**Kick-off: powered line array loudspeaker module, aimed by motor**

Touring hire companies hang columns of loudspeakers in arenas and at open-air shows. Today a wrong angle means lowering the whole column. We will offer them, from our catalogue, a self-powered module whose vertical aim and horizontal coverage are set after it hangs.

**What it must do**
- Hang in columns of up to 24. The top module carries 2,707 kg.
- Set each joint from 0 to 5.5°, full range within 60 s. A full column must hold 40° from top to bottom with the top module level.
- Move each side edge of the coverage, independently, from 55° to 25° off the centre plane within 10 s.
- Hold every angle without power, and stop within 0.5 s of the operator letting go.
- Every part that holds the column up must bear five times its working load before it breaks.

**What it must fit**
- Lifting frames already in hire stock: 19 mm ball-lock pins, 444 mm apart front to back and 1,212 mm across. Their lugs are 48 mm thick, with the hole 28 mm below the face that rests on ours.
- Lorry packs: at most 1,600 mm wide, 650 mm deep and 460 mm high, packed, over everything.
- Roof limits: at most 130 kg.

**Where it works**
- Outdoors, IP54, up to 45 °C, on 100 to 240 V mains, 660 W mean.

**Business**
- 200 modules a year. Aim for a works cost of €9,000 and at most €80,000 of tooling.
- We have a machine shop, a joinery, sheet-metal and welding bays, a paint line and an electronics bench. Outside firms supply castings, mouldings, extrusions, forgings, rubber, springs, heat treatment, loudspeaker drivers and motion units.

The designer's answer:

Places run back from the front face (y) and up from the lug tips (z).

**1. What a full column does to the top module**

Each side carries 1,354 kg, or 13,280 N. Hung straight, the load's centre lies at half depth, 216 mm ahead of a hinge at y 508: 2,870 N·m a side. With 40° spread over 23 joints, 1.74° each, the centre moves to about 0.81 m behind that hinge. That is 10,800 N·m a side, the other way. It sizes the drive. The modules then press on the front seat, 380 mm ahead of the rear rigging pin, so each rear pin pulls 10,800 / 0.38 + 13,280 N, or 41.7 kN.

**2. Hinge at the back, so that the fronts open**

Aiming down needs fronts that open or backs that close. A front hinge would need 584 × tan 5.5° = 56 mm of free height at every back, where woofers and electronics stand. I hinge at the rear, at y 508. Only the last 76 mm closes, and a 2.75° taper on top and bottom clears it.

**3. A crank between actuator and lever**

An upright 10,000 N actuator, working straight on the lever 393 mm from the hinge, gives 3,930 N·m. The job would need over 27 kN. Instead the actuator lies flat under the top rail and pushes the 180 mm arm of a bell crank, whose 55 mm arm pushes the lever through a link. The effective arm is 393 × 180 / 55 = 1,286 mm. The crank's arms stand at right angles, so this hardly changes over the travel. The worst case asks about 8,400 N before friction.

Full splay takes 123.4 mm of a 125 mm stroke: 49 s at 2.5 mm/s. The self-locking screw is to hold the angle. A 16 mm stop pin in a slot is to catch the lever if the drive fails.

**4. Light side plates with steel where they would tear**

The lever, 48 mm thick like the hire frames' lugs, runs between two plates 50 mm apart. In 10 mm 6061-T6 alone, the two rear eyes tear at 2 × 2 × 17.8 × 10 mm × 179 MPa = 127 kN, only 3 times the load. Plates of 10 mm steel add about 25 kg and break the mass limit. Plates of 5 mm S355 tear at 97 kN.

So each aluminium plate holds a tie of 450 HB wear steel, from rear pin to lever pivot. Sharper curves can use the drive's full thrust. If it stalls at 12 kN under 23 modules of 130 kg, each rear pin pulls 12 × 1,286 / 380 + 14.7 = 55.3 kN. Reckoned at 1,250 MPa, two ties of 5 mm would bear 222 kN, only 4.0 times that. At 7 mm they bear 2 × 2 × 15.4 × 7 mm × 721 MPa = 311 kN, or 5.6 times, without counting the aluminium. They leave the actuator's rear pin only 2.7 mm of each plate, so they are bored to bear that pin too.

The lever's rear lug would tear in 6061-T6 at 2 × 14.4 × 42 mm × 179 MPa = 216 kN, or 3.9 times. The levers are therefore 7075-T73, which at 265 MPa bears 321 kN, or 5.8 times.

**5. Horn walls that carry their own midranges**

Moving vanes before fixed midranges would shade them at some angles. Each horn wall is therefore a flare with two 6.5-inch midranges, hinged 21 mm from the centre plane. It swings 35°, from 58° to 23° off that plane.

Its actuator gives 750 N on an arm of 100 mm at worst: 75 N·m. The bottom module leans 40°. A flare of about 5.4 kg (estimate), even with all its mass at its 301 mm edge, asks 5.4 × 9.81 × sin 40° × 0.301 = 10 N·m. On the way back the current limit leaves 300 N, or 30 N·m, because the edge closes on the grille.

The outer wall follows an arc about the hinge for 12.7°. Beyond that the side stands open, which I accept for a light flare.

**6. Bass folded sideways**

The pins fix the end walls. Beside the horn that leaves under 230 mm of front, too little for a forward-facing 12-inch woofer of 312 mm. A 15-inch unit, about 390 mm, needs 390 + 36 + 55 = 481 mm with skins and lugs, over the height limit. So two 12-inch woofers fire sideways into a channel that folds twice and widens from 32 to 180 mm toward the grille.

**7. One treble slot from top to bottom**

Two compression drivers feed waveguides that end in a 25.4 mm slot. Two 155 mm passages fill 87% of the 358 mm pitch, and thin lips narrow the divider further. Two aluminium extrusions serve as slot lips, flare hinges and sides of the carrier. The cores are bonded to the hot drivers and the throats end 5 mm before them, so both are polycarbonate; the waveguides stay cooler and are ABS.

**8. A cabinet without a big mould**

A moulded shell with these folds would use up the tooling money at 200 a year. I use 15 mm plywood walls glued into 5 mm grooves in 18 mm top and bottom panels. End walls are 22 mm, to take the noses of the rigging pins.

**9. Heat and water at the back**

A fan needs an opening and a filter in the rain. Two finned extrusions close the back instead, with an amplifier on each. Between them a recessed panel holds connectors, display, 24 V supply and three boards. Foam tape seals this plate. The electronics share the woofers' vented chamber, so the boards are varnished.

The splay leads pass through the vent and the long divider to sealed sockets in the end walls. Flare leads pass the bulkhead. Leads to the rear plate have loops, so that it can stand 220 mm back while it is plugged in.

**10. Stopping**

The motion board drives four bridges. If the operator's pulses cease, a watchdog cuts their supply after 0.2 s, independently of the controller.

**Making**
- Plywood: sawn and routed; edge inserts drilled in jigs; polyurea coat.
- Plates, cranks, links, rails, handles: milled 6061-T6. Levers: milled 7075-T73.
- Ties: laser-cut, with eyes milled clear of the cut skin.
- Pins: turned, hardened and ground 420 stainless.
- Flares: 4 mm laser-cut, rolled faces welded to milled skins.
- Grilles: punched and bent.
- Hinge posts and heat sinks: extruded, with simple dies.
- Waveguides, throats, cores, midrange cups: injection moulded; phase plugs pressed in bakelite.
- Bought: drivers, actuators, amplifiers, supply, DSP card, ball-lock pins, bushes.

**Assembly and service**
1. Glue the walls between the panels, with the splay leads laid in.
2. Build each rigging frame on the bench and bolt it on.
3. Bring the woofers in from behind. The opening is 319 mm high; the rear ledges would cut it to 289 mm, so they are screwed in later.
4. Slide in the treble carrier from the front; fit throats and drivers from behind.
5. Fit grilles, end covers, handles and flares.
6. Fit sensors and ledges, connect and close the rear plate.
7. Calibrate, proof-load and test earth and polarity.

**Check against the brief**
- Payload and curve: met on paper at 2,707 kg, about 8,400 of 10,000 N; friction to be tested. With modules of 130 kg it is about 9,300 N, too close to call met until friction is known. The drive cannot hold 5.5° at all 23 joints, so the DSP card sums the moment at each joint and refuses settings that ask more than 10,000 N.
- Splay: met, 5.5° in 49 s of the 60 s allowed.
- Coverage: the walls swing from 58° to 23° in 7 s; the edges of the sound itself are to be measured.
- Holding without power: not shown yet. The screws are self-locking, but their maker must state what they hold unpowered while the bass shakes them; the splay must hold the 10,000 N that the DSP card allows. Stopping: power is off after 0.2 s; the run-on is to be tested.
- Five times to break: met on paper at the rigging eyes, 5.6 at the ties and 5.8 at the lug with the drive stalled under 23 modules of 130 kg, but missed at the top rail. The front seat presses with 28 kN, or 31 kN with modules of 130 kg, and the 8 mm dowel under it shears at about 2 × 50 mm² × 300 MPa = 30 kN. If it gives, the front rigging pins take over once their play of about 0.2 mm is used up; this, the proof load and the actuator's breaking load are to be tested. The rail must rest on shoulders in both plates. These, and the strip of plate above the front window that carries them, must be worked out for five times the stalled drive's 12 × 1,286 / 380 = 40.6 kN, or 203 kN. Still to be worked out for the same stall are the ball-lock pins, which need a rating of 5 × 55.3 = 277 kN in double shear, the pivots, cranks and links, and the stop pin with its holes and the lever at its slot, which take 12 × 1,286 / 218 = 70.8 kN if the drive lets go.
- Hire frames: met; 19.2 mm holes at 444 × 1,212 mm, 28 mm below the top face, and 50 mm between the plates for the 48 mm lugs.
- Size: met, 1,394 × 584 × 410 mm with flares open, against 1,600 × 650 × 460 mm. Loose lanyards reach about 1,460 mm. Narrowed flares stand about 135 mm forward, so they are parked open for transport.
- Mass: too close to 130 kg to call. A sum of the pieces gives about 125 kg, without the rail's shoulders and the deeper fins and skids; it must be done again with them, and the module weighed. At 125 kg each, 2,707 kg covers only 21 modules below the top one. So the rigging is reckoned for 23 × 130 = 2,990 kg; the drive then needs about 9,300 N before friction, and the hire frames must bear the column.
- IP54: to be tested.
- 660 W at 45 °C: missed on paper, and to be tested. I estimate 86 °C in the chamber, and the DSP card lowers the level from 80 °C, so endless full power is doubtful. The fins, and the corner skids that keep them off the floor, must be deeper, within the 66 mm of depth still free, to keep it under 80 °C, and the skids must follow the 2.75° taper, or they can meet at full splay; how deep has to be worked out, and with the added mass the module must stay within 130 kg.
- Mains: met, 100 to 240 V units throughout.
- Cost: not costed, so neither the €9,000 nor the €80,000 of tooling is shown; the pieces must be priced, and the five moulds and two dies quoted. Plywood, plate and simple extrusion dies serve it, with moulds only for small horn parts.

**Next**

The model below still lacks the top rail's shoulders, with the strip of plate that carries them, and the deeper fins and skids. Release waits for them, for the sums still open above, for the actuator maker's holding loads, for the proof load and for the hire frames' rating.

design.py (build123d, millimetres) builds the pieces and their assembly, and ends with product, the parts list, where each made piece names the folder of its shop programs. Its other words: bodies: what moves as one, the first standing still; joins: how the copies of a body hold; joints: a tree, each at 0 in the pose drawn; loops: pins that close a linkage; cables: drawn only; order: each copy with the way it comes from, and how far; show: about six seconds of the product at work; stands: false if it is held, hung or bolted down; mounted: what a wall, door or bench holds; yearly: how many are made in a year; spec: the ratings, loads, sizes and flows of such a product; drives: what moves each axis; tools: tool points with their payload. Part 1 of 4:

FILE: design.py
"""Robotic line array loudspeaker module: a folded-horn plywood cabinet between two rigging frames.

Two actuators tilt the module that hangs below, and two swing the flares of the central horn.
x runs along the width from the centre plane, y from the front to the rear, z up from the tips of the lugs.
Cabinet and horn sizes are those of the right half, with z = 0 at half height; the left half is the same pieces turned over.
"""

import math
from collections import namedtuple
from itertools import product as pairs

from build123d import *


# ---------------------------------------------------------------- envelope
HEIGHT, DEPTH, HALF_WIDTH = 355, 584, 697
LUG_HEIGHT = 55
Z_TOP, Z_MID = LUG_HEIGHT + HEIGHT, LUG_HEIGHT + HEIGHT / 2
EDGE_CHAMFER = 9
TAPER_Y, TAPER = 495, 2.75  # top and bottom fall away to the rear by half the greatest splay
SPLAY, FLARE_SWING = 5.5, 35
SIDES = (-1, 1)

# ---------------------------------------------------------------- cabinet
LID, PLY, GROOVE, BRACE_GROOVE = 18, 15, 5, 4
GROOVE_WIDTH, ROUTER_R, FEATHER = PLY + 0.2, 6.5, 8.5  # a bevel that runs out further than FEATHER is blunted
INSIDE = HEIGHT / 2 - LID
WALL_HEIGHT = 2 * (INSIDE + GROOVE)
BOX_X, BOX_Y, BOX_REAR = 571, 557, 572  # end wall outside, rear panel inside and outside
END_WALL = 22  # thick enough for the noses of the rigging pins, and routed down to PLY behind the frame's windows
END_X, WALL_FRONT = BOX_X - END_WALL, 12
POCKET_Y, POCKET_X, POCKET_CORNER_Y = 230, 181, 86  # the notch in which the flares lie
BULKHEAD_X, WING_ANGLE, PORT_ANGLE, PORT_R = 241, -50, 78, 304.5
BAFFLE_X = 311
DIVIDER_X, DIVIDER_NOSE_Y, NOSE_R = 358, 238, 6
LONG_START, LONG_ANGLE, LONG_LENGTH = (361, 14), 79, 474
THROAT_AT, CORNER_LEG = 56, 56
BRACE_Y, SMALL_BRACE_Y, BRACE_RIM = (20, 468), (232, 466), 26
BRACE_WINDOWS, SMALL_BRACE_WINDOW = ((40, 225), (252, 440)), (352, 446)
WOOFER_Y, WOOFER_D, WOOFER_PCD, WOOFER_THROAT, WOOFER_FLANGE = 392, 312, 297, 278, 10
WOOFER_POST = (13, 108, 70)  # the tip of a woofer's plus terminal, on the woofer; minus lies at -x
SENSOR_Y, SENSOR_D, SENSOR_SCREWS = 385, 20, 17
SOCKET_X, SOCKET_Z, SOCKET_D, SOCKET_SCREWS, SOCKET_PLUG = 183, 114, 22, 18, 24  # its height
CABLE_D, CABLE_Z, GROMMET_D, LONG_CABLE_AT = 6, 24, 18, 108  # way of the splay cable; its plug passes the hole of the split grommet
SPLAY_SOCKET = (350, Z_MID - 45)  # (y, z) in the end wall
BRACE_CLIP, BULKHEAD_CLIP, CLIP_REACH, CLIP_WALL = (500, 245), (222, 128), 10, 1  # its clips, by their screws
T_NUT_D, INSERT_D, INSERT_LENGTH, WOOD_PILOT, TAPPING_PILOT = 7.5, 7, 12, 2.8, 2.5
LEDGE_Y, LEDGE_CENTRE, FINGER_Y, FINGER_WIDTH, FINGERS_X = 535, (84, 474), 517, 22, (138, 194, 251)
LEDGE_SCREWS = [(s * x, y) for s in SIDES for x, y in ((28, 485), (82, FINGER_Y), *((x, FINGER_Y) for x in FINGERS_X))]
LEDGE_TAPE, LEDGE_REBATE = (8, 2), 1.4  # foam between ledge and lid: width and thickness, and the rebate that it is squeezed into
DRAINS, DRAIN_D = [(s * 280, LEDGE_Y - 4) for s in SIDES], 6  # in the bottom panel, where water would stand in a module that is tilted up
SKID_X, SKID_THICK, SKID_HEIGHT, SKID_SCREWS = 487, 25, 346, list(pairs((512, 545), (-110, 110)))

# ---------------------------------------------------------------- rigging frame: places are (y, z)
PLATE, GAP, COVER, COVER_CHAMFER = 10, 50, 12, 7
GAP_X, FRAME_X, OUTER_X = BOX_X + PLATE, BOX_X + PLATE + GAP / 2, BOX_X + PLATE + GAP
COVER_X = OUTER_X + PLATE
SKIN_X = COVER_X + COVER
PLATE_DEPTH = DEPTH - SKID_THICK
PIN_D, PINS_Y, PIN_Z, LUG_HOLE_Z = 19, (64, 508), 382, 24  # 19 mm ball-lock pins join the modules
PIN_HOLE, PIN_GRIP, PIN_SHOULDER = PIN_D + 0.2, GAP + 2 * PLATE + 0.4, 26  # the shoulder passes the cover and seats on the plate
PIN_TIP, PIN_BALLS, PIN_BALL_R, PIN_ROOM = 17, 22.5, 3.2, (26, 18)  # nose and balls of a 3/4 inch pin to NASM17984, and their pocket
MODULE_PITCH = PIN_Z - LUG_HOLE_Z
PIVOT, PIVOT_D = (PINS_Y[1], 90), 20
STOP, STOP_D = (290, 82), 16
CRANK_PIVOT, CRANK_ARMS, CRANK_LEAN, CRANK_R = (167, 158), (55, 180), 20, 20  # the second lever; at no splay its long arm leans to the rear
CRANK_FORKS = (32, 24)  # from the pin of each arm to the floor of its fork
CRANK_POCKET = ((-15, 25), (25, 122))  # corner and size
LINK_LENGTH, LINK_THICK, LINK_BUSH_D = 69, 25, 18
SPLAY_CLOSED, SPLAY_TRAVEL, SPLAY_GEARBOX, EYE_D = 280, 125, 83, 16  # actuator: pin centres, stroke between its end switches, eye to tube
PIN_PLAY, PIN_FLOAT, PIN_HEAD, CLIP_END = 0.04, 0.3, (6, 3), 3.5
CIRCLIPS = {PIVOT_D: (19, 1.2, 24.5), EYE_D: (15.2, 1, 20.5)}  # DIN 471: groove, thickness, outside
CIRCLIP_ROOM = {PIVOT_D: 31, EYE_D: 27}
PLATE_WINDOWS = (((82, 200), (262, 355)), ((302, 135), (480, 358)))
TIE_THICK, TIE_EYE, TIE_NECK, TIE_WAIST, TIE_FILLET = 7, 48, 40, 24, 12  # a steel tie in each plate, from the rear rigging pin to the lever's pivot
TIE_Z, TIE_PLAY = (61, 407), 0.3  # its ends, and its room in the pocket
TIE_POCKET = TIE_THICK + TIE_PLAY
GRILLE_NOTCH, FLANGE_NOTCH, FLANGE_HALF = 5, 26, 135
RAIL_Y, RAIL_HEIGHT, FLANK_PLAY = (102, 470), 25, 0.1
SEATS_Y, SEAT_Z, SEAT_RAMP = ((116, 140), (432, 456)), Z_TOP - MODULE_PITCH, 8  # the lever lands on the rail below with the pin holes in line
RAIL_Z, RAIL_SKIN, RAIL_BOSS = 397, 6, 10  # between its screws the rail is cut away from below
RAIL_DOWELS, RAIL_DOWEL, RAIL_DOWEL_HOLE = [(sum(seat) / 2, RAIL_Z) for seat in SEATS_Y], (8, 60), 8.05  # they set the rail to the pin holes and bear a stack
FRONT_BLOCK_Y, REAR_BLOCK_Y, BLOCK_Z = 25, 543, 370  # the blocks beside the sockets are halves that meet in the middle of the frame
RAIL_SCREWS = [(y, RAIL_Z) for y in (148, 286, 424)]
FRONT_SCREWS, REAR_SCREWS = [(15, 397), (15, 379)], [(551, 396), (551, 378)]
FRAME_SCREWS = RAIL_SCREWS + FRONT_SCREWS + [(y, 2 * Z_MID - z) for y, z in FRONT_SCREWS] + REAR_SCREWS
THROUGH_BOLTS = [*pairs((54, 530), (160, 305)), (282, 160), (282, 265)]
SPACER_D, SPIGOT_D, SPIGOT = 16, 9, 4
COVER_SCREWS = [(y, 83) for y in (95, 223, 351, 479)]
FLANGE_SCREW_Y, FLANGE_SCREWS_Z = 15, (-125.5, 0, 125.5)
LANYARD_Z, LANYARD_SCREWS_Y = 355, (64, 534)  # the rear screw stands behind the tie, where the plate is whole
LEVER, LEVER_Y, LEVER_Z, LEVER_WEB = 48, (28, 545), (57, 130), 6
LUG_ROOT, LUG_TIP, LUG_TIP_WIDTH, LUG_R = 68, 43, 42, 7
LEVER_POCKETS, LEVER_RIM = ((152, 270), (312, 474)), 11
FORK, FORK_Z, SET_SCREW_X, SET_SCREW = (56, 25.4), 86, 18.3, 10
FORK_DRAIN_D, FORK_DRAIN_PITCH = 6, 42  # a cross hole at each end of the fork's floor lets out the rain that falls through the front socket
STOP_PLAY, STOP_OVERRUN = 0.8, 0.4  # the end switches trip before the pin meets the ends of its slot
BUSH_D, BUSH_FLANGE, BUSH_LENGTH, BUSH_SEAT = 23, (30, 1.5), 20, 0.6  # ISO 3547 flanged bush
BUTTON, BUTTON_D, BUTTON_HEIGHT, BUTTON_SEAT = (62, 110), 16, 5, 4.2
HANDLE_Y, HANDLE_FOOT, HANDLE_BAR, HANDLE_HEIGHT, HANDLE_CHAMFER = (32, 554), 39, 18, 62, 3
HANDLE_SCREWS = [(y, Z_MID + z) for y in (HANDLE_Y[0] + 18, HANDLE_Y[1] - 18) for z in (-21, 21)]
HANDLE_SEAT = 8
HANDLE_HOLLOW, GUARD_HOLLOW = (400, 48, 12), (105, 31, 34)  # both are hollowed from behind
STAND_OFF, HANDLE_HALF = HALF_WIDTH - SKIN_X, (HANDLE_Y[1] - HANDLE_Y[0]) / 2
HANDLE_PLAN = ((HANDLE_HALF, 0), (HANDLE_HALF, 6), (HANDLE_HALF - 28, STAND_OFF))
GUARD, GUARD_PLAN, GUARD_HEIGHT, GUARD_CHAMFER = (286, 377), ((172, 0), (151, 36), (137, STAND_OFF)), 41, 7
GUARD_PITCH, GUARD_SEAT = 125, 14
GUARD_SCREWS = [(GUARD[0] + k * GUARD_PITCH, GUARD[1]) for k in (-1, 0, 1)]

# ---------------------------------------------------------------- grille
GRILLE_SHEET, GRILLE_Y, GRILLE_HALF, GRILLE_FLANGES = 2, 1, INSIDE - 0.5, (32, 22)
GRILLE_HOLE, GRILLE_PITCH, GRILLE_COUNT, GRILLE_FIRST_X = (10, 6.2), (13.9, 7.35), (18, 41), 324.7
GRILLE_SCREW_AT, GRILLE_SCREWS_Z, GRILLE_SCREW_D = 23, (-100, 0, 100), 3.5
FOAM_X, FOAM_SIZE, FOAM_CORNER, FOAM_THICK = 441, (260, 2 * INSIDE + 2), 1, 12  # it presses on both lids, the port wall and the end wall

# ---------------------------------------------------------------- flares and throat
HINGE, SLOT = (21, 120), 25.4
POST_R, POST_HALF, POST_SEAT_Y, POST_WALL = HINGE[0] - SLOT / 2, 164.5, 137, 4
POST_CORNER, POST_FLANGE, POST_FOOT = (86, 193), (122, 8), (72, 214)
CARRIER_BOLTS, DOWELS = [(79, z) for z in (-135, 0, 135)], ((40.5, 142), (79, 221))
CAP_THICK, CAP_NOSE, TONGUE, TONGUE_SCREW_PITCH = 12, 10, (75, 6), 32
CAP_Z = HEIGHT / 2 - CAP_THICK  # a cap floats on its dowels; its screws draw it 1 mm clear of the posts' ends and of the bulkhead's edge
TONGUE_REACH, TONGUE_LEAD, TONGUE_POCKET = 14, 1.5, CAP_Z + TONGUE[1] - INSIDE  # tongue and pocket end short of the bulkhead's back
FACE_ANGLE, FACE_OFFSET, FACE_SHEET, FACE_START = 32, 11, 4, 6
FACE_R, FACE_CORNER_R, FLARE_R, RETURN_ANGLES = 90, 8.5, 301, (-20, -7.3)
SKIN_THICK, SKIN_FLOOR, SKIN_RIM, CHAMFER_START, CHAMFER_LEAD = 12, 3.5, 14, 30, 12
FACE_HALF = HEIGHT / 2 - SKIN_THICK
SEAM, SKIN_BACK_X, ACCESS_R = ((43, HINGE[1] + FACE_OFFSET), (116, 227)), 177, 14
SHOULDER_D, SHOULDERS, PIVOT_HOLE = 8, {"Hinge screw": 8, "Anchor pivot screw": 20, "Rod pivot screw": 25}, 8.2
KNUCKLE_BORE, KNUCKLE_SEAT, KNUCKLE_BUSH = 10, 6, (4.5, 15, 1)  # ISO 3547 flanged bush, its flange sunk flush in the skin
HINGE_WASHER = (15, 8.2)  # a plain one carries the flare at the top, and a wave spring takes up the play below
MID_U, MID_Z, MID_SCREWS, MID_FLANGE = 93.5, 88, 122, 150
PLUG_FLANGE, PLUG_DOME, PLUG_DRAFT, DRIVER_FLANGE = 3, (60, 9), 0.75, 5  # the dome's size
CLUSTER_SHIFT, PASSAGE_SLANT = 10.5, 40
CLUSTER = {  # one quarter of a midrange's sound holes, by their height
    9.5: ((0, 0), (55.5, 0), (32.5, 13), (50, 28), (22.5, 28), (0, 26)),
    7.6: ((29.5, 0), (15.5, 0), (53.5, 13), (8, 9), (15, 18), (36.5, 32), (14, 42)),
    5.4: ((41.5, 0), (44, 7.5), (44, 19), (20.5, 8.5), (0, 16), (34.5, 23), (25, 38), (10.5, 33.5), (0, 37)),
}
CUP_R, CUP_DEPTH, CUP_WALL, CUP_DRAFT, CUP_SHOULDER, CUP_RIBS = 72, 84, 3, 4, 32, 16
CUP_GASKET, CUP_REBATE = (147, 138, 1.5), (147.5, 1)  # a foam ring between cup and driver, and the rebate in the cup that it is squeezed into
ANCHOR, ROD_END, LUG_THICK, EYE_THICK = (105, 198), (280, 25), 6, 12
FLARE_TRAVEL = 68  # between the end switches of its actuator
CLEVIS_GAP, CLEVIS_WALL, CLEVIS_LEG, CLEVIS_WIDTH, CLEVIS_SCREW_X = 12.7, 6.35, 38.1, 30, 8  # channel 1 x 1 1/2 x 1/4 inch
HF_Z, HF_PLATE_Y, HF_PLATE, HF_D, HF_PCD, HF_BORE, HF_HOLE = 82, 283, (188, 304, 8), 134, 122, 104, 104
HF_POSTS = (32, 46)  # radius and tips of a driver's terminals: a coil on each side, plus above minus
HF_EXIT, CORE_SPIGOT = (76, 98), 4  # the driver's ring exit, and the register inside it
CORE, CORE_WALL = ((38, 0), (37.8, 10), (30, 78), (3, 121)), 2.5  # (r, z) of the body that evens the paths to the slot
BACKING, THROAT_SEAL, RIB_START = 4, (130, 95), 116  # the ribs begin behind the backing plate
SLOT_LIP = (16, 1.2)  # the half wedge at each end of a waveguide's slot: length and tip
GUIDE_FLANGE, GUIDE_SCREWS, GUIDE_SCREW_HOLE, GUIDE_WALL = (66, 163.6, 4), (25, 62), 5.8, 3
GUIDE_SLOT, GUIDE_WEDGE, GUIDE_CONE = 155, (76, 76), (8, 43, 48.8)
GUIDE_COLLAR, GUIDE_RIBS, GUIDE_SPINE, GUIDE_DRAFT = (118, 3), 20, 2.4, 1
GUIDE_SOCKET, SOCKET_LEAD, THROAT_PLAY = (93.5, 9), (0.8, 1.5), 0.3  # the throat plugs dry into the waveguide: bore and depth, lead-in, play
THROAT_RING, THROAT_NOSE, THROAT_DRAFT = (89, 2.5), (89.6, 3.2), 0.75  # the O-ring of that joint, its seat on the throat and the draft there
GUIDE_GASKET, GUIDE_GAP = 5, 3.4  # the foam free and squeezed

# ---------------------------------------------------------------- rear plate and electronics
SINK_Y, SINK_BASE, FIN_TIP_Y, SINK_X, SINK_HALF, TAPE = BOX_Y + 2, 6, 574.5, 322, INSIDE - 0.5, 2
OPENING_X, REBATE_Y, LID_REAR_Y = 297, 564, 566
FIN_HALF, FIN_ROOT_Y = 170, LID_REAR_Y + 1  # the fins run on behind the top and bottom panels
RECESS_Y, RECESS_X, SINK_LIP = 502, (58, 75), (46, 6)
CORD_X, CORD_D, CORD_GROOVE = 58, 2, (2.6, 1.5)  # seal of the connector panel; sealant closes both ends of its seam
FIN_GAPS, FIN_GAP = (102, 115, 128, 141, 167, 180, 193, 206, 236, 249, 262), (9, 4.5)
SINK_LANDS = (88, 154, 221)
LEDGE_INSERT = (PLY - LEDGE_REBATE) / 2
LEDGE_Z = INSIDE - PLY + LEDGE_INSERT
SINK_SCREWS = [*pairs(SINK_LANDS, (-LEDGE_Z, LEDGE_Z)), *((BAFFLE_X, z) for z in (-100, 0, 100))]
TAPE_STOP_D, SINK_EARTH = 9, (SINK_LANDS[0], 0)
AMP_X, AMP, AMP_SCREWS = 165, (130, 236, 62), list(pairs(SINK_LANDS[1:], (-128, 128)))
PAD, PAD_SEAT, PAD_R = (124, 230, 1), 0.8, 8.5  # thermal pad of an amplifier, and the bare recess in which it is squeezed
AMP_SOCKET_X, AMP_SOCKET, AMP_SOCKETS = 120, (22, 16, 10), (0, 45, 90, -90)  # mains, signal and both outputs, by their z on the right amplifier
PANEL_HALF, PANEL_THICK = 62, 3
PANEL_Y = RECESS_Y - PANEL_THICK
# Layout of the connector panel, as (x, z)
PANEL_SCREWS = [(52, z) for z in (-110, 0, 110)]
MAINS, SIGNAL = [(-19, -30), (19, -30)], [(-19, 15), (19, 15)]
D_HOLE, D_SCREWS = 24, ((9.5, 12), (-9.5, -12))  # D-size chassis cut-out: from outside, the screws lie top left and bottom right
BLOCK_AT, MAINS_BLOCK, BLOCK_SCREWS, BLOCK_WAYS = -7.5, (92, 16, 24), [(-40, 0), (40, 0)], (5, 5.6, 30)  # terminals: ways to a pole, their pitch, and that of the poles
LCD_Z, LCD_WINDOW, LCD_SCREWS = 108, (72, 24), 40
KEYS, EARTH = [(x, 70) for x in (-33, -11, 11, 33)], (0, -52)
GASKET, GASKET_GAP, FITTING_FLANGE, BLIND_NUT_HOLE = 1, 0.8, 2.5, 5.4  # rubber under each fitting, free and squeezed
SUPPLY_Z, SUPPLY, SUPPLY_SCREWS, SUPPLY_SPACER = -100, (130, 82, 43), list(pairs((-36, 36), (-30, 30))), 12
BOARD_Z, BOARD, BOARD_HOLES, BOARD_POST, BOARD_PITCH = 92, (120, 96, 1.6), list(pairs((-54, 54), (-42, 42))), 30, 15
BOARD_CORNER = 3
SERVICE = 220  # the rear plate stands so far behind its place while its leads are plugged in
MOTION_PLUGS = {"left splay": (-39, -37), "left flare": (-13, -37), "right flare": (13, -37), "right splay": (39, -37),
                "supply": (-36, 37), "link": (38, 38), "bottom sensor": (-4, 38), "top sensor": (16, 38)}
INPUT_PLUGS, PLUG_MOUTH = {"in": (-19, -38), "through": (19, -38), "dsp": (50, 0)}, (9.2, 3.5)  # these open at the board's edge

# ---------------------------------------------------------------- threads: pitch, clearance hole
PITCH = {3: 0.5, 4: 0.7, 5: 0.8, 6: 1, 8: 1.25}
CLEAR = {3: 3.4, 4: 4.5, 5: 5.5, 6: 6.6, 8: 9}
CSK_M5, CSK_WOOD, WASHER, WAVE_WASHER, SEAL_WASHER, TERMINAL, NUT_M4 = 11.2, 8, 1.6, 0.5, 0.5, 0.8, 3.2
WASHER_M5, TOOTHED_WASHER = 1, 0.5

UP, DOWN = (Align.CENTER, Align.CENTER, Align.MIN), (Align.CENTER, Align.CENTER, Align.MAX)
X, Y, Z = Vector(1, 0, 0), Vector(0, 1, 0), Vector(0, 0, 1)


# ================================================================ plane geometry
def tan(angle):
    return math.tan(math.radians(angle))


def go(point, angle, distance, left=0):
    """The point that lies a distance ahead of another in a direction, and so far to the left."""
    c, s = math.cos(math.radians(angle)), math.sin(math.radians(angle))
    return point[0] + distance * c - left * s, point[1] + distance * s + left * c


def meet(p, a, q, b):
    """Where the line through p at angle a crosses the line through q at angle b."""
    ux, uy = go((0, 0), b, 1)
    return go(p, a, ((q[0] - p[0]) * uy - (q[1] - p[1]) * ux) / math.sin(math.radians(b - a)))


def heading(p, q):
    return math.degrees(math.atan2(q[1] - p[1], q[0] - p[0]))


def x_at(point, angle, y):
    return meet(point, angle, (0, y), 0)[0]


def both(half):
    """An outline from its right half."""
    return [*half, *((-x, y) for x, y in reversed(half) if x)]


def fall(y):
    return (y - TAPER_Y) * tan(TAPER)


def at(point, axis, across=None):
    """A place whose z runs along axis."""
    return Location(Plane(Vector(point), x_dir=across, z_dir=axis))


def corners(sketch, points):
    return [sketch.vertices().sort_by_distance((*p, 0))[0] for p in points]


def strip(start, angle, runs, inset=0):
    """The edges of a path of straights (a length) and bends (radius, degrees to the left), moved to the left by inset."""
    point, edges = go(start, angle, 0, inset), []
    for run in runs:
        if isinstance(run, tuple):
            radius = math.copysign(run[0], run[1]) - inset
            centre = go(point, angle, 0, radius)
            end = go(centre, angle + run[1], 0, -radius)
            edges.append(Edge.make_three_point_arc(point, go(centre, angle + run[1] / 2, 0, -radius), end))
            angle += run[1]
        else:
            end = go(point, angle, run)
            edges.append(Edge.make_line(point, end))
        point = end
    return edges


def sheet_section(start, angle, runs, thickness):
    outer, inner = strip(start, angle, runs), strip(start, angle, runs, thickness)
    return Face(Wire([*outer, *inner, Edge.make_line(outer[0] @ 0, inner[0] @ 0), Edge.make_line(outer[-1] @ 1, inner[-1] @ 1)]))


# ================================================================ features
def drilled(places, d, depth):
    with Locations(*places):
        Cylinder(d / 2, depth, align=DOWN, mode=Mode.SUBTRACT)


def tapped(places, d, depth):
    """Blind threads, drilled three pitches deeper."""
    drilled(places, d, depth)
    drilled(places, round(d - PITCH[d], 1), depth + 3 * PITCH[d])


def countersunk(places, d, head, depth):
    drilled(places, d, depth)
    with Locations(*places):
        Cone(d / 2, head / 2, (head - d) / 2, align=DOWN, mode=Mode.SUBTRACT)


def on(points, z):
    return [(*p, z) for p in points]


def turned(*profile):
    """Revolves a profile of (r, z) about z."""
    with BuildSketch(Plane.XZ) as section:
        Polygon(*profile, align=None)
    revolve(section.sketch, Axis.Z)


def hex_socket(across_flats, top, depth):
    with BuildSketch(Plane.XY.offset(top)) as socket:
        RegularPolygon(across_flats / 2, 6, major_radius=False)
    extrude(socket.sketch, -depth, mode=Mode.SUBTRACT)


# ================================================================ splay linkage at no splay, in (y, z)
CRANK_TIP, ROD_EYE = go(CRANK_PIVOT, 180 - CRANK_LEAN, CRANK_ARMS[0]), go(CRANK_PIVOT, 90 - CRANK_LEAN, CRANK_ARMS[1])
LINK_PIN, CASE_EYE = go(CRANK_TIP, -90, LINK_LENGTH), go(ROD_EYE, 0, SPLAY_CLOSED)
PIVOTS, FRAME_PINS, PIN_PLACES = [PIVOT, CRANK_PIVOT], [STOP, CASE_EYE], [(y, PIN_Z) for y in PINS_Y]


# ================================================================ cabinet walls
class Wall(namedtuple("Wall", "start end start_face end_face")):
    """An upright panel by the ends of its middle line in plan, and the directions of its two end faces."""

    angle = property(lambda w: heading(w.start, w.end))
    length = property(lambda w: math.dist(w.start, w.end))
    place = property(lambda w: Location((*w.start, 0), w.angle))

    @property
    def section(self):
        a, b = (PLY / 2 * tan(90 - face + self.angle) for face in (self.start_face, self.end_face))
        tip = [(self.length + b, PLY / 2)] if b < FEATHER else [(self.length + b - 2.5, PLY / 2 - 2.5 * PLY / 2 / b), (self.length + b - 2.5, PLY / 2)]
        return [(-a, -PLY / 2), (self.length - b, -PLY / 2), *tip, (a, PLY / 2)]

    def face(self, side):
        """A point of the left (1) or right (-1) face, and its direction."""
        return go(self.start, self.angle, 0, side * PLY / 2), self.angle


BULKHEAD_Y = POCKET_Y + PLY / 2
PORT_LINE = (go(HINGE, PORT_ANGLE - 90, PORT_R + PLY / 2), PORT_ANGLE)
PORT_TOP = meet((BULKHEAD_X, BULKHEAD_Y), WING_ANGLE, *PORT_LINE)
LONG_DIVIDER = Wall(LONG_START, go(LONG_START, LONG_ANGLE, LONG_LENGTH), LONG_ANGLE + 90, LONG_ANGLE + 90)
FIRST_DIVIDER = Wall((DIVIDER_X, DIVIDER_NOSE_Y), (DIVIDER_X, BOX_Y), 0, 0)
REAR_PANEL = Wall((OPENING_X, BOX_Y + PLY / 2), (BOX_X, BOX_Y + PLY / 2), 90, 90)
BAFFLE = Wall((BAFFLE_X, BOX_Y), (BAFFLE_X, POCKET_Y), 0, (90 + WING_ANGLE) / 2)
BAFFLE_WING = Wall(BAFFLE.end, meet(BAFFLE.end, WING_ANGLE, *LONG_DIVIDER.face(1)), BAFFLE.end_face, LONG_ANGLE)
THROAT_START = go(BAFFLE.end, WING_ANGLE, THROAT_AT, PLY / 2)
THROAT_DEFLECTOR = Wall(THROAT_START, meet(THROAT_START, WING_ANGLE + 90, *LONG_DIVIDER.face(1)), WING_ANGLE, LONG_ANGLE)
CORNER_DEFLECTORS = (
    Wall((END_X, BOX_Y - CORNER_LEG), (END_X - CORNER_LEG, BOX_Y), 90, 0),
    Wall((DIVIDER_X + PLY / 2 + CORNER_LEG, BOX_Y), (DIVIDER_X + PLY / 2, BOX_Y - CORNER_LEG), 0, 90),
)
BULKHEAD = Wall((-BULKHEAD_X, BULKHEAD_Y), (BULKHEAD_X, BULKHEAD_Y), 90 - WING_ANGLE / 2, 90 + WING_ANGLE / 2)
BULKHEAD_WING = Wall(BULKHEAD.end, PORT_TOP, BULKHEAD.end_face, (WING_ANGLE + PORT_ANGLE) / 2)
PORT_WALL = Wall((x_at(*PORT_LINE, WALL_FRONT + 2), WALL_FRONT + 2), PORT_TOP, PORT_ANGLE + 90, BULKHEAD_WING.end_face)
GRILLE_CORNER = meet(*PORT_WALL.face(1), (0, GRILLE_Y), 0)
GRILLE_SCREW = go(GRILLE_CORNER, PORT_ANGLE, GRILLE_SCREW_AT)
WOOFER_BOLTS = [go((0, 0), 22.5 + 45 * k, WOOFER_PCD / 2) for k in range(8)]
TONGUE_SCREWS = [(k * TONGUE_SCREW_PITCH, BULKHEAD_Y) for k in range(-2, 3)]
# The face of the rear plate that lies on the foam tape, from the centre outward
SEAL_LINE = [(0, PANEL_Y), (PANEL_HALF + 0.2, PANEL_Y), (78, SINK_Y), (OPENING_X - TAPE, SINK_Y), (OPENING_X - TAPE, REBATE_Y + TAPE), (SINK_X, REBATE_Y + TAPE)]
SEAT_LINE = [(0, PANEL_Y - TAPE), (63.7, PANEL_Y - TAPE), (79.5, BOX_Y), (OPENING_X, BOX_Y), (OPENING_X, REBATE_Y), (SINK_X, REBATE_Y)]


def stand(wall):
    with BuildSketch() as section:
        Polygon(*wall.section, align=None)
    extrude(section.sketch, WALL_HEIGHT / 2, both=True)


def on_wall(side, points):
    """Places (along, z) on the left (1) or right (-1) face of a wall."""
    return [at((x, side * PLY / 2, z), side * Y) for x, z in points]


def brace_groove(face, start, end):
    with BuildSketch(face) as groove:
        with Locations(((start + end) / 2, 0)):
            RectangleRounded(end - start + 2 * ROUTER_R + 4, GROOVE_WIDTH, ROUTER_R)
    extrude(groove.sketch, -BRACE_GROOVE, mode=Mode.SUBTRACT)


def wall_face(side):
    return Plane((0, side * PLY / 2, 0), x_dir=X, z_dir=side * Y)


def make_plain_wall(wall):
    with BuildPart() as panel:
        stand(wall)
    return panel.part


def make_baffle_wing():
    return make_plain_wall(BAFFLE_WING)


def make_bulkhead_wing():
    return make_plain_wall(BULKHEAD_WING)


def make_throat_deflector():
    return make_plain_wall(THROAT_DEFLECTOR)


def make_corner_deflector():
    return make_plain_wall(CORNER_DEFLECTORS[0])


def make_port_wall():
    with BuildPart() as panel:
        stand(PORT_WALL)
        along = math.dist(GRILLE_SCREW, PORT_WALL.face(1)[0])
        drilled(on_wall(1, [(along, z) for z in GRILLE_SCREWS_Z]), TAPPING_PILOT, PLY - 2)
    return panel.part


def make_woofer_baffle():
    centre = BOX_Y - WOOFER_Y
    with BuildPart() as panel:
        stand(BAFFLE)
        drilled(on_wall(1, [(centre, 0)]), WOOFER_THROAT, PLY)
        drilled(on_wall(1, [(centre + x, z) for x, z in WOOFER_BOLTS]), T_NUT_D, PLY)
        drilled([at((0, 0, z), -X) for x, z in SINK_SCREWS if x == BAFFLE_X], INSERT_D, INSERT_LENGTH + 1)
    return panel.part


def make_bulkhead():
    with BuildPart() as panel:
        stand(BULKHEAD)
        drilled(on_wall(1, [(BULKHEAD_X, s * HF_Z) for s in SIDES]), HF_HOLE, PLY)
        drilled(on_wall(1, [(BULKHEAD_X, s * HF_Z) for s in SIDES]), THROAT_SEAL[0] + 1, GUIDE_GAP)
        drilled(on_wall(1, [(BULKHEAD_X + s * x, z) for s in SIDES for x, z in CARRIER_BOLTS]), CLEAR[6], PLY)
        drilled(on_wall(1, [(BULKHEAD_X + s * SOCKET_X, SOCKET_Z) for s in SIDES]), SOCKET_D, PLY)
        drilled(on_wall(1, [(BULKHEAD_X + s * SOCKET_X + k * SOCKET_SCREWS, SOCKET_Z) for s, k in pairs(SIDES, SIDES)]), TAPPING_PILOT, PLY - 3)
        drilled(on_wall(1, [(BULKHEAD_X + s * BULKHEAD_CLIP[0], BULKHEAD_CLIP[1]) for s in SIDES]), TAPPING_PILOT, PLY - 3)
    return panel.part


def make_rear_panel():
    with BuildPart() as panel:
        stand(REAR_PANEL)
        with Locations((0, PLY / 2, 0)):  # rebate for the heat sink
            Box(SINK_X + 1 - OPENING_X, BOX_REAR - REBATE_Y, WALL_HEIGHT, align=(Align.MIN, Align.MAX, Align.CENTER), mode=Mode.SUBTRACT)
        drilled(on_wall(1, [(x - OPENING_X, z) for x, z in SINK_SCREWS if x == BAFFLE_X]), CLEAR[4], PLY)
        drilled(on_wall(1, [(x - OPENING_X, z) for x, z in SKID_SCREWS]), WOOD_PILOT, PLY - 1.5)
    return panel.part


def along_long(y):
    return (y - LONG_START[1]) / math.sin(math.radians(LONG_ANGLE))


def make_first_divider():
    with BuildPart() as panel:
        stand(FIRST_DIVIDER)
        fillet(panel.edges().filter_by(Axis.Z).group_by(Axis.X)[0], NOSE_R)
        brace_groove(wall_face(-1), SMALL_BRACE_Y[0] + 24 - DIVIDER_NOSE_Y, SMALL_BRACE_Y[1] + 22 - DIVIDER_NOSE_Y)
    return panel.part


def make_long_divider():
    with BuildPart() as panel:
        stand(LONG_DIVIDER)
        fillet(panel.edges().filter_by(Axis.Z), NOSE_R)
        brace_groove(wall_face(-1), along_long(BRACE_Y[0] + 12), along_long(BRACE_Y[1] - 6))
        brace_groove(wall_face(1), along_long(SMALL_BRACE_Y[0]), along_long(SMALL_BRACE_Y[1] - 12))
        drilled(on_wall(1, [(LONG_CABLE_AT, CABLE_Z)]), GROMMET_D, PLY)
    return panel.part


def make_large_brace():
    line, rim = (LONG_DIVIDER.face(-1)[0], LONG_ANGLE), (go(LONG_DIVIDER.face(-1)[0], LONG_ANGLE, 0, -BRACE_RIM), LONG_ANGLE)
    tongue = (go(line[0], LONG_ANGLE, 0, BRACE_GROOVE), LONG_ANGLE)
    front, rear = BRACE_Y[0] + 12, BRACE_Y[1] - 6
    with BuildPart() as brace:
        with BuildSketch():
            Polygon((x_at(*tongue, front), front), (END_X + BRACE_GROOVE, BRACE_Y[0] + 4), (END_X + BRACE_GROOVE, rear), (x_at(*tongue, rear), rear), align=None)
            for y0, y1 in BRACE_WINDOWS:
                with BuildSketch(mode=Mode.SUBTRACT) as window:
                    Polygon((x_at(*rim, y0 + 12), y0 + 12), (END_X - BRACE_RIM, y0 + 12), (END_X - BRACE_RIM, y1), (x_at(*rim, y1), y1), align=None)
                    fillet(window.vertices(), ROUTER_R)
        extrude(amount=PLY / 2, both=True)
        drilled([(*BRACE_CLIP, PLY / 2)], TAPPING_PILOT, PLY - 3)
    return brace.part


def make_small_brace():
    face = LONG_DIVIDER.face(1)[0]
    tongue, rim = (go(face, LONG_ANGLE, 0, -BRACE_GROOVE), LONG_ANGLE), (go(face, LONG_ANGLE, 0, BRACE_RIM - 4), LONG_ANGLE)
    inner, (front, rear), (y0, y1) = DIVIDER_X + PLY / 2, SMALL_BRACE_Y, SMALL_BRACE_WINDOW
    with BuildPart() as brace:
        with BuildSketch():
            Polygon((inner - BRACE_GROOVE, front + 24), (x_at(*tongue, front + 10), front + 10), (x_at(*tongue, rear - 12), rear - 12), (inner - BRACE_GROOVE, rear + 22), align=None)
            with BuildSketch(mode=Mode.SUBTRACT) as window:
                Polygon((inner + 16, y0), (x_at(*rim, y0), y0), (x_at(*rim, y1 - 10), y1 - 10), (inner + 16, y1 + 6), align=None)
                fillet(window.vertices(), ROUTER_R)
        extrude(amount=PLY / 2, both=True)
    return brace.part


def plate_windows():
    with BuildSketch() as windows:
        for (y0, z0), (y1, z1) in PLATE_WINDOWS:
            with Locations((y0, z0)):
                RectangleRounded(y1 - y0, z1 - z0, 12, align=Align.MIN)
    return windows.sketch


def make_end_wall(side):
    """Drawn in (y, z), with the face toward the horn on z = 0."""
    with BuildPart() as wall:
        with Locations((WALL_FRONT, Z_MID, 0)):
            Box(BOX_Y - WALL_FRONT, WALL_HEIGHT, END_WALL, align=(Align.MIN, Align.CENTER, Align.MIN))
        brace_groove(Plane((0, Z_MID, 0), x_dir=X, z_dir=-Z), BRACE_Y[0] + 4, BRACE_Y[1] - 6)
        drilled(on(THROUGH_BOLTS, END_WALL), T_NUT_D, END_WALL)
        extrude(plate_windows().moved(Pos(0, 0, PLY)), END_WALL - PLY, dir=Z, mode=Mode.SUBTRACT)
        drilled([(*SPLAY_SOCKET, PLY)], SOCKET_D, PLY)
        drilled([(SPLAY_SOCKET[0] + s * SOCKET_SCREWS, SPLAY_SOCKET[1], PLY) for s in SIDES], TAPPING_PILOT, PLY - 3)
        drilled(on(PIVOTS, END_WALL), CIRCLIP_ROOM[PIVOT_D], 5)
        drilled(on(FRAME_PINS, END_WALL), CIRCLIP_ROOM[EYE_D], 5)
        with BuildSketch(Plane.XY.offset(END_WALL)):  # room for the nose of each rigging pin and for its balls at any turn; the top panel closes it
            with Locations(*[(y, (PIN_Z + Z_TOP) / 2) for y in PINS_Y]):
                SlotCenterToCenter(Z_TOP - PIN_Z, PIN_ROOM[0], rotation=90)
        extrude(amount=-PIN_ROOM[1], mode=Mode.SUBTRACT)
        if side < 0:
            mirror(about=Plane.XY, mode=Mode.REPLACE)
    return wall.part


def make_left_end_wall():
    return make_end_wall(-1)


def make_right_end_wall():
    return make_end_wall(1)


def lid_grooves():
    """The grooves and rebates in which the walls stand."""
    with BuildSketch() as grooves:
        for wall in (LONG_DIVIDER, FIRST_DIVIDER, BAFFLE, BAFFLE_WING, THROAT_DEFLECTOR, *CORNER_DEFLECTORS, BULKHEAD, BULKHEAD_WING):
            first, last = min(wall.section)[0], max(wall.section)[0]
            with Locations(wall.place * Pos((first + last) / 2, 0)):
                RectangleRounded(last - first + (1 if wall is LONG_DIVIDER else 2 * ROUTER_R), GROOVE_WIDTH, ROUTER_R)
        with Locations(PORT_WALL.place * Pos(POCKET_CORNER_Y / 2 - ROUTER_R, PLY / 2)):
            RectangleRounded(POCKET_CORNER_Y, GROOVE_WIDTH + PLY, ROUTER_R)
        with Locations(PORT_WALL.place * Pos(PORT_WALL.length / 2 + 2 * ROUTER_R, 0)):
            RectangleRounded(PORT_WALL.length, GROOVE_WIDTH, ROUTER_R)
        with Locations((END_X - 0.1, WALL_FRONT - ROUTER_R)):
            RectangleRounded(END_WALL + PLY, DEPTH, ROUTER_R, align=Align.MIN)
        with Locations((OPENING_X - ROUTER_R, BOX_Y - 0.1)):
            RectangleRounded(BOX_X - OPENING_X + PLY, 2 * PLY, ROUTER_R, align=Align.MIN)
        mirror(about=Plane.YZ)
    return grooves.sketch


def make_lid_panel():
    """The top panel, with the inner face on z = 0."""
    notch = [(x_at(*PORT_WALL.face(1), y), y) for y in (POCKET_CORNER_Y, 0)]
    rear = [(SINK_X + 1, LID_REAR_Y), (RECESS_X[1], LID_REAR_Y), (RECESS_X[0] + 2, RECESS_Y - 5)]
    with BuildPart() as panel:
        with BuildSketch() as plan:
            Polygon(*both([(POCKET_X, POCKET_Y), *notch, (BOX_X, 0), (BOX_X, BOX_REAR), (SINK_X + 16, BOX_REAR), *rear]), align=None)
            fillet(corners(plan, [(s * x, y) for s in SIDES for x, y in ((POCKET_X, POCKET_Y), notch[0], rear[0], rear[2])]), ROUTER_R)
        extrude(amount=LID)
        with BuildSketch(Plane.YZ):  # front chamfer and rear taper
            Polygon((0, LID - EDGE_CHAMFER), (EDGE_CHAMFER, LID), (0, LID), align=None)
            Polygon((TAPER_Y, LID), (DEPTH, LID - fall(DEPTH)), (DEPTH, LID), align=None)
        extrude(amount=BOX_X, both=True, mode=Mode.SUBTRACT)
        extrude(lid_grooves(), GROOVE, dir=Z, mode=Mode.SUBTRACT)
        with BuildSketch():  # pocket for the tongue of the carrier cap
            with Locations((0, POCKET_Y)):
                RectangleRounded(2 * (TONGUE[0] + 8), 2 * (TONGUE_REACH + 0.6), ROUTER_R)
        extrude(amount=TONGUE_POCKET, mode=Mode.SUBTRACT)
        countersunk(on(TONGUE_SCREWS, LID), CLEAR[5], CSK_M5, LID)
        drilled([(0, SENSOR_Y, LID)], SENSOR_D, LID)
        drilled([at((s * SENSOR_SCREWS, SENSOR_Y, 0), -Z) for s in SIDES], TAPPING_PILOT, 12)
        drilled([at((*p, 0), -Z) for p in LEDGE_SCREWS], WOOD_PILOT, 12)
    return panel.part


def make_bottom_panel():
    with BuildPart() as panel:
        add(make_lid_panel())
        drilled(on(DRAINS, LID), DRAIN_D, LID)
    return panel.part


def ledge_strip(outside):
    """The strip along the ledge's rear edge that its tape covers, made wider by outside behind that edge."""
    sides = [(a, heading(a, b)) for a, b in zip(SEAT_LINE[:3], SEAT_LINE[1:])]
    rear, front = ([*(meet(go(a, u, 0, left), u, go(b, v, 0, left), v) for (a, u), (b, v) in zip(sides, sides[1:])), (OPENING_X, BOX_Y + left)] for left in (outside, -LEDGE_TAPE[0]))
    with BuildSketch() as band:
        Polygon(*both([*front, *reversed(rear)]), align=None)
        fillet(corners(band, both(front[:1])), LEDGE_TAPE[0] + 3.5)
    return band.sketch


def make_ledge_tape():
    """It meets the rear plate's tape all along, and the rear panels at its ends."""
    with BuildPart() as tape:
        extrude(ledge_strip(0), LEDGE_TAPE[1], dir=Z)
    return tape.part


def make_rear_ledge():
    """Seat of the rear plate, screwed in after the woofers; the face that lies on the lid panel is z = PLY."""
    end = OPENING_X - 0.5
    with BuildPart() as ledge:
        with BuildSketch() as plan:
            Polygon(*both([LEDGE_CENTRE, (100, LEDGE_Y), (end, LEDGE_Y), (end, BOX_Y), SEAT_LINE[2], SEAT_LINE[1]]), align=None)
            with Locations(*[(s * x, FINGER_Y + 14) for s in SIDES for x in FINGERS_X]):
                SlotCenterToCenter(28, FINGER_WIDTH, rotation=90)
            fillet([v for v in plan.vertices() if v.Y < LEDGE_Y + 1 and abs(v.Y - FINGER_Y) > 12 and abs(v.X) < end - 1 and abs(v.Y - SEAT_LINE[1][1]) > 1], ROUTER_R)
            fillet(corners(plan, [(s * SEAT_LINE[1][0], SEAT_LINE[1][1]) for s in SIDES]), 3.5)
        extrude(amount=PLY)
        extrude(ledge_strip(4).moved(Pos(0, 0, PLY)), LEDGE_REBATE, dir=-Z, mode=Mode.SUBTRACT)
        countersunk([at((*p, 0), -Z) for p in LEDGE_SCREWS], CLEAR[4], CSK_WOOD, PLY)
        drilled([at((s * x, BOX_Y, LEDGE_INSERT), Y) for s in SIDES for x in SINK_LANDS], INSERT_D, INSERT_LENGTH + 1)
    return ledge.part


def make_corner_skid():
    """Closes the rear of a rigging frame and keeps the fins off the floor."""
    with BuildPart() as skid:
        with BuildSketch():
            Polygon((SKID_X, BOX_REAR), (BOX_X + 1, BOX_REAR), (BOX_X + 1, PLATE_DEPTH), (COVER_X, PLATE_DEPTH), (COVER_X, DEPTH),
                    (SKID_X + EDGE_CHAMFER, DEPTH), (SKID_X, DEPTH - EDGE_CHAMFER), align=None)
        extrude(amount=SKID_HEIGHT / 2, both=True)
        countersunk([at((x, DEPTH, z), Y) for x, z in SKID_SCREWS], CLEAR[4], CSK_WOOD, SKID_THICK)
    return skid.part


# ================================================================ rigging frame, drawn in (y, z)
def end_outline(depth):
    top = [(depth, HEIGHT / 2 - fall(depth)), (TAPER_Y, HEIGHT / 2), (EDGE_CHAMFER, HEIGHT / 2), (0, HEIGHT / 2 - EDGE_CHAMFER)]
    return [(y, Z_MID + z) for y, z in top] + [(y, Z_MID - z) for y, z in reversed(top)]


def tie_outline(play=0):
    y, eyes = PIVOT[0], (TIE_Z[0] + TIE_EYE / 2, TIE_Z[1] - TIE_EYE / 2)
    with BuildSketch() as outline:
        with Locations(*[(y, z) for z in eyes]):
            Circle(TIE_EYE / 2 + play)
        with Locations((y, sum(eyes) / 2)):
            Rectangle(TIE_WAIST + 2 * play, eyes[1] - eyes[0])
        with Locations((y, (CASE_EYE[1] + eyes[1]) / 2)):
            SlotCenterToCenter(eyes[1] - CASE_EYE[1], TIE_NECK + 2 * play, rotation=90)
        fillet([v for v in outline.vertices() if eyes[0] + 1 < v.Y < eyes[1] - 1 and abs(v.Y - CASE_EYE[1]) > 1], TIE_FILLET - play)
    return outline.sketch


def make_rear_tie():
    """Carries the hanging modules from the rear rigging pin to the lever's pivot, and bears the actuator's rear pin."""
    with BuildPart() as tie:
        extrude(tie_outline(), TIE_THICK, dir=Z)
        for place, d in ((PIN_PLACES[1], PIN_HOLE), (PIVOT, PIVOT_D), (CASE_EYE, EYE_D)):
            drilled([(*place, TIE_THICK)], d, TIE_THICK)
    return tie.part


def make_side_plate(outer, side):
    """From z = 0 outward; its tie lies in the face toward the lever."""
    with BuildPart() as plate:
        with BuildSketch():
            Polygon(*end_outline(PLATE_DEPTH), align=None)
            with Locations((-PLATE, Z_MID)):  # the grille and its flange pass here
                RectangleRounded(2 * (GRILLE_NOTCH + PLATE), 2 * INSIDE + 3, 5.5, mode=Mode.SUBTRACT)
                RectangleRounded(2 * (FLANGE_NOTCH + PLATE), 2 * FLANGE_HALF + 4, 5.5, mode=Mode.SUBTRACT)
            add(plate_windows(), mode=Mode.SUBTRACT)
        extrude(amount=PLATE)
        extrude(tie_outline(TIE_PLAY).moved(Pos(0, 0, 0 if outer else PLATE - TIE_POCKET)), TIE_POCKET, dir=Z, mode=Mode.SUBTRACT)
        drilled(on(PIN_PLACES, PLATE), PIN_HOLE, PLATE)
        drilled(on(PIVOTS, PLATE), PIVOT_D, PLATE)
        drilled(on(FRAME_PINS, PLATE), EYE_D, PLATE)
        drilled(on(RAIL_DOWELS, PLATE), RAIL_DOWEL_HOLE, PLATE)
        drilled(on(THROUGH_BOLTS, PLATE), SPIGOT_D, PLATE)
        drilled(on(FRAME_SCREWS, PLATE), CLEAR[6] if outer else 6, PLATE)
        if outer:
            drilled(on(HANDLE_SCREWS, PLATE), 8, PLATE)
            drilled(on(GUARD_SCREWS, PLATE), 6, PLATE)
            drilled(on(COVER_SCREWS, PLATE), 5, PLATE)
            drilled([(y, LANYARD_Z, PLATE) for y in LANYARD_SCREWS_Y], 4, PLATE)
        if side < 0:
            mirror(about=Plane.XY, mode=Mode.REPLACE)
    return plate.part


def make_left_inner_plate():
    return make_side_plate(False, -1)


def make_right_inner_plate():
    return make_side_plate(False, 1)

def make_left_outer_plate():
    return make_side_plate(True, -1)


def make_right_outer_plate():
    return make_side_plate(True, 1)


def make_frame_block(outline, screws, width=GAP):
    with BuildPart() as block:
        with BuildSketch():
            Polygon(*outline, align=None)
        extrude(amount=width)
        drilled(on(screws, width), CLEAR[6], width)
    return block.part


def make_top_rail():
    """The module above lands on it. Its chamfers catch the lugs, and its ends follow their flanks and centre them on the pin holes."""
    ends = []
    for y, mouth, s in zip(PINS_Y, RAIL_Y, (1, -1)):
        tip = (y + s * (LUG_TIP / 2 + FLANK_PLAY), MODULE_PITCH)
        flank = (tip, heading(tip, (y + s * (LUG_ROOT / 2 + FLANK_PLAY), MODULE_PITCH + LEVER_Z[0])))
        ends.append([(mouth, Z_TOP), meet(*flank, (mouth, Z_TOP), s * 45), meet(*flank, (0, Z_TOP - RAIL_HEIGHT), 0)])
    with BuildPart() as rail:
        add(make_frame_block([*ends[0], *reversed(ends[1])], RAIL_SCREWS))
        with BuildSketch():
            for (y0, _), (y1, _) in zip(RAIL_SCREWS, RAIL_SCREWS[1:]):
                with Locations(((y0 + y1) / 2, Z_TOP - RAIL_SKIN)):
                    RectangleRounded(y1 - y0 - 2 * RAIL_BOSS, 2 * RAIL_HEIGHT, 8.5, align=(Align.CENTER, Align.MAX))
        extrude(amount=GAP, mode=Mode.SUBTRACT)
        drilled(on(RAIL_DOWELS, GAP), RAIL_DOWEL[0], GAP)
    return rail.part


def make_front_block(width=GAP):
    lip = Z_MID + INSIDE
    return make_frame_block([(GRILLE_NOTCH, BLOCK_Z), (FRONT_BLOCK_Y, BLOCK_Z), (FRONT_BLOCK_Y, Z_TOP), (EDGE_CHAMFER, Z_TOP), (0, Z_TOP - EDGE_CHAMFER),
                             (0, lip), (GRILLE_NOTCH, lip)], FRONT_SCREWS, width)


def make_front_half_block():
    return make_front_block(GAP / 2)


def make_rear_block():
    top = Z_TOP - fall(PLATE_DEPTH)
    return make_frame_block([(REAR_BLOCK_Y, BLOCK_Z), (PLATE_DEPTH, BLOCK_Z), (PLATE_DEPTH, top), (REAR_BLOCK_Y, top)], REAR_SCREWS, GAP / 2)


def make_frame_spacer():
    bore, spigot, lead = CLEAR[6] / 2, SPIGOT_D / 2 - 0.03, 0.4
    half = [(bore, GAP / 2 + SPIGOT), (spigot - lead, GAP / 2 + SPIGOT), (spigot, GAP / 2 + SPIGOT - lead), (spigot, GAP / 2), (SPACER_D / 2, GAP / 2)]
    with BuildPart() as spacer:
        turned(*half, *((r, -z) for r, z in reversed(half)))
    return spacer.part


def lever_outline():
    (front, rear), (low, high) = LEVER_Y, LEVER_Z
    lugs = [[(y - LUG_ROOT / 2, low), (y - LUG_TIP / 2, 0), (y + LUG_TIP / 2, 0), (y + LUG_ROOT / 2, low)] for y in PINS_Y]
    seats = [[(y0 - SEAT_RAMP, low), (y0, SEAT_Z), (y1, SEAT_Z), (y1 + SEAT_RAMP, low)] for y0, y1 in SEATS_Y]
    with BuildSketch() as outline:
        Polygon((front, low + 9), *lugs[0][1:], *seats[0], *seats[1], *lugs[1][:3], (rear, low + 13), (rear, high), (front, high), align=None)
        fillet(corners(outline, [p for lug in lugs for p in lug[1:3]]), LUG_R)
        fillet(corners(outline, [lugs[0][3], lugs[1][0], *seats[0][::3], *seats[1][::3]]), 8.5)
        fillet(corners(outline, [(front, high), (rear, high)]), 15)
    return outline.sketch


def make_splay_lever():
    """One piece with both lugs, which taper both ways to find the sockets of the module below."""
    travel = (PIVOT[0] - STOP[0]) * math.sin(math.radians(SPLAY)) + STOP_OVERRUN
    with BuildPart() as lever:
        extrude(lever_outline(), LEVER / 2, both=True)
        for side in SIDES:
            with BuildSketch(Plane.YZ):
                Polygon((0, side * LUG_TIP_WIDTH / 2), (SEAT_Z, side * LEVER / 2), (0, side * LEVER / 2), align=None)
            extrude(amount=DEPTH, dir=X, mode=Mode.SUBTRACT)
            with BuildSketch(Plane.XY.offset(side * LEVER / 2)):
                for y0, y1 in LEVER_POCKETS:
                    with Locations((y0, LEVER_Z[0] + LEVER_RIM)):
                        RectangleRounded(y1 - y0, LEVER_Z[1] - LEVER_Z[0] - 2 * LEVER_RIM, 8.5, align=Align.MIN)
            extrude(amount=-side * (LEVER - LEVER_WEB) / 2, mode=Mode.SUBTRACT)
            drilled([at((*BUTTON, side * LEVER / 2), side * Z)], BUTTON_D, BUTTON_SEAT)
            drilled([at((*PIVOT, side * LEVER / 2), side * Z)], BUSH_FLANGE[0] + 1, BUSH_SEAT)
        with BuildSketch():  # the stop pin's slot
            with Locations((STOP[0], STOP[1] + travel / 2)):
                SlotCenterToCenter(travel, STOP_D + STOP_PLAY, rotation=90)
        extrude(amount=LEVER / 2, both=True, mode=Mode.SUBTRACT)
        with BuildSketch(Plane((LINK_PIN[0], LEVER_Z[1], 0), x_dir=X, z_dir=Y)):  # fork for the link
            RectangleRounded(*FORK, 6.5)
        extrude(amount=FORK_Z - LEVER_Z[1], mode=Mode.SUBTRACT)
        drilled([(y, LUG_HOLE_Z, LEVER / 2) for y in PINS_Y], PIN_HOLE, LEVER)
        with Locations(*[at((y, LUG_HOLE_Z, s * LUG_TIP_WIDTH / 2), s * Z) for y in PINS_Y for s in SIDES]):  # lead-in for the rigging pins
            Cone(PIN_HOLE / 2, PIN_HOLE / 2 + 3, 3, align=UP, mode=Mode.SUBTRACT)
        drilled([(*PIVOT, LEVER / 2)], BUSH_D, LEVER)
        drilled([(*LINK_PIN, LEVER / 2)], EYE_D, LEVER)
        drilled([(LINK_PIN[0] + s * FORK_DRAIN_PITCH / 2, FORK_Z, LEVER / 2) for s in SIDES], FORK_DRAIN_D, LEVER)
        drilled([at((LINK_PIN[0], LEVER_Z[1], SET_SCREW_X), Y)], 5, LEVER_Z[1] - LINK_PIN[1])
    return lever.part


CRANK_EYES = [at((-CRANK_ARMS[0], 0, 0), -X, Z), at((0, CRANK_ARMS[1], 0), Y, Z)]  # the pin of each arm; z looks outward along the arm


def make_bell_crank():
    """The second lever, about its pivot: the actuator works on the long arm, and the short one pushes the link."""
    with BuildPart() as crank:
        with BuildSketch():
            Polygon((0, 0), (0, CRANK_ARMS[1]), (-CRANK_ARMS[0], 0), align=None)
            offset(amount=CRANK_R)
        extrude(amount=LEVER / 2, both=True)
        for eye, depth in zip(CRANK_EYES, CRANK_FORKS):
            with Locations(eye * Pos(0, 0, -depth)):
                Box(FORK[1], 4 * CRANK_ARMS[1], 2 * (depth + CRANK_R), align=UP, mode=Mode.SUBTRACT)
            drilled([(eye.position.X, eye.position.Y, LEVER / 2)], EYE_D, LEVER)
            drilled([eye * Pos(SET_SCREW_X, 0, CRANK_R)], 5, CRANK_R)
        for side in SIDES:
            with BuildSketch(Plane.XY.offset(side * LEVER / 2)):
                with Locations(CRANK_POCKET[0]):
                    RectangleRounded(*CRANK_POCKET[1], 8.5, align=Align.MIN)
            extrude(amount=-side * (LEVER - LEVER_WEB) / 2, mode=Mode.SUBTRACT)
            drilled([at((0, 0, side * LEVER / 2), side * Z)], BUSH_FLANGE[0] + 1, BUSH_SEAT)
        drilled([(0, 0, LEVER / 2)], BUSH_D, LEVER)
    return crank.part


def make_splay_link():
    with BuildPart() as link:
        with BuildSketch():
            SlotCenterToCenter(LINK_LENGTH, 2 * CRANK_R)
        extrude(amount=LINK_THICK / 2, both=True)
        drilled([(s * LINK_LENGTH / 2, 0, LINK_THICK / 2) for s in SIDES], LINK_BUSH_D, LINK_THICK)
    return link.part


def frame_pin_profile(d, width=GAP + 2 * PLATE):
    """(r, z), with the head on z = 0; width is what lies between head and circlip."""
    r, head, grip, (groove, clip, _) = (d - PIN_PLAY) / 2, (d + PIN_HEAD[0]) / 2, width + PIN_FLOAT, CIRCLIPS[d]
    return [(0, PIN_HEAD[1]), (head - 0.5, PIN_HEAD[1]), (head, PIN_HEAD[1] - 0.5), (head, 0), (r, 0), (r, -grip), (groove / 2, -grip), (groove / 2, -grip - clip - 0.1),
            (r, -grip - clip - 0.1), (r, 0.8 - grip - CLIP_END), (r - 0.8, -grip - CLIP_END), (0, -grip - CLIP_END)]


def make_frame_pin(d=EYE_D):
    with BuildPart() as pin:
        turned(*frame_pin_profile(d))
    return pin.part


def make_pivot_pin():
    return make_frame_pin(PIVOT_D)


def make_eye_pin():
    """Joins the actuator's rod to the bell crank. Head and circlip run in the plates' windows; a set screw keeps it from turning."""
    with BuildPart() as pin:
        turned(*frame_pin_profile(EYE_D, LEVER))
    return pin.part


def make_rod_pin():
    """A pin of the link. Over its whole way it lies between the solid faces of both plates, which trap it."""
    with BuildPart() as pin:
        Cylinder((EYE_D - PIN_PLAY) / 2, LEVER - 1)
        chamfer(pin.edges().filter_by(GeomType.CIRCLE), 0.8)
    return pin.part


def make_guide_button():
    with BuildPart() as button:
        Cylinder(BUTTON_D / 2 + 0.04, BUTTON_HEIGHT, align=UP)
        chamfer(button.edges().filter_by(GeomType.CIRCLE), 0.5)
    return button.part


def make_end_cover(side):
    with BuildPart() as cover:
        with BuildSketch():
            Polygon(*end_outline(DEPTH), align=None)
        extrude(amount=COVER)
        chamfer(cover.edges().group_by(Axis.Z)[-1], COVER_CHAMFER)
        drilled([(y, PIN_Z, COVER) for y in PINS_Y], PIN_SHOULDER + 2, COVER)
        drilled(on(HANDLE_SCREWS, COVER), CLEAR[8], COVER)
        drilled(on(GUARD_SCREWS, COVER), CLEAR[6], COVER)
        drilled([(y, LANYARD_Z, COVER) for y in LANYARD_SCREWS_Y], CLEAR[4], COVER)
        countersunk(on(COVER_SCREWS + [(FLANGE_SCREW_Y, Z_MID + z) for z in FLANGE_SCREWS_Z], COVER), CLEAR[5], CSK_M5, COVER)
        drilled([at((*p, 0), -Z) for p in FRAME_SCREWS + THROUGH_BOLTS], 13, 8)  # room for the heads of screws and pins
        drilled([at((*p, 0), -Z) for p in PIVOTS + FRAME_PINS], 27, PIN_HEAD[1] + 0.5)
        if side < 0:
            mirror(about=Plane.XY, mode=Mode.REPLACE)
    return cover.part


def make_left_end_cover():
    return make_end_cover(-1)


def make_right_end_cover():
    return make_end_cover(1)
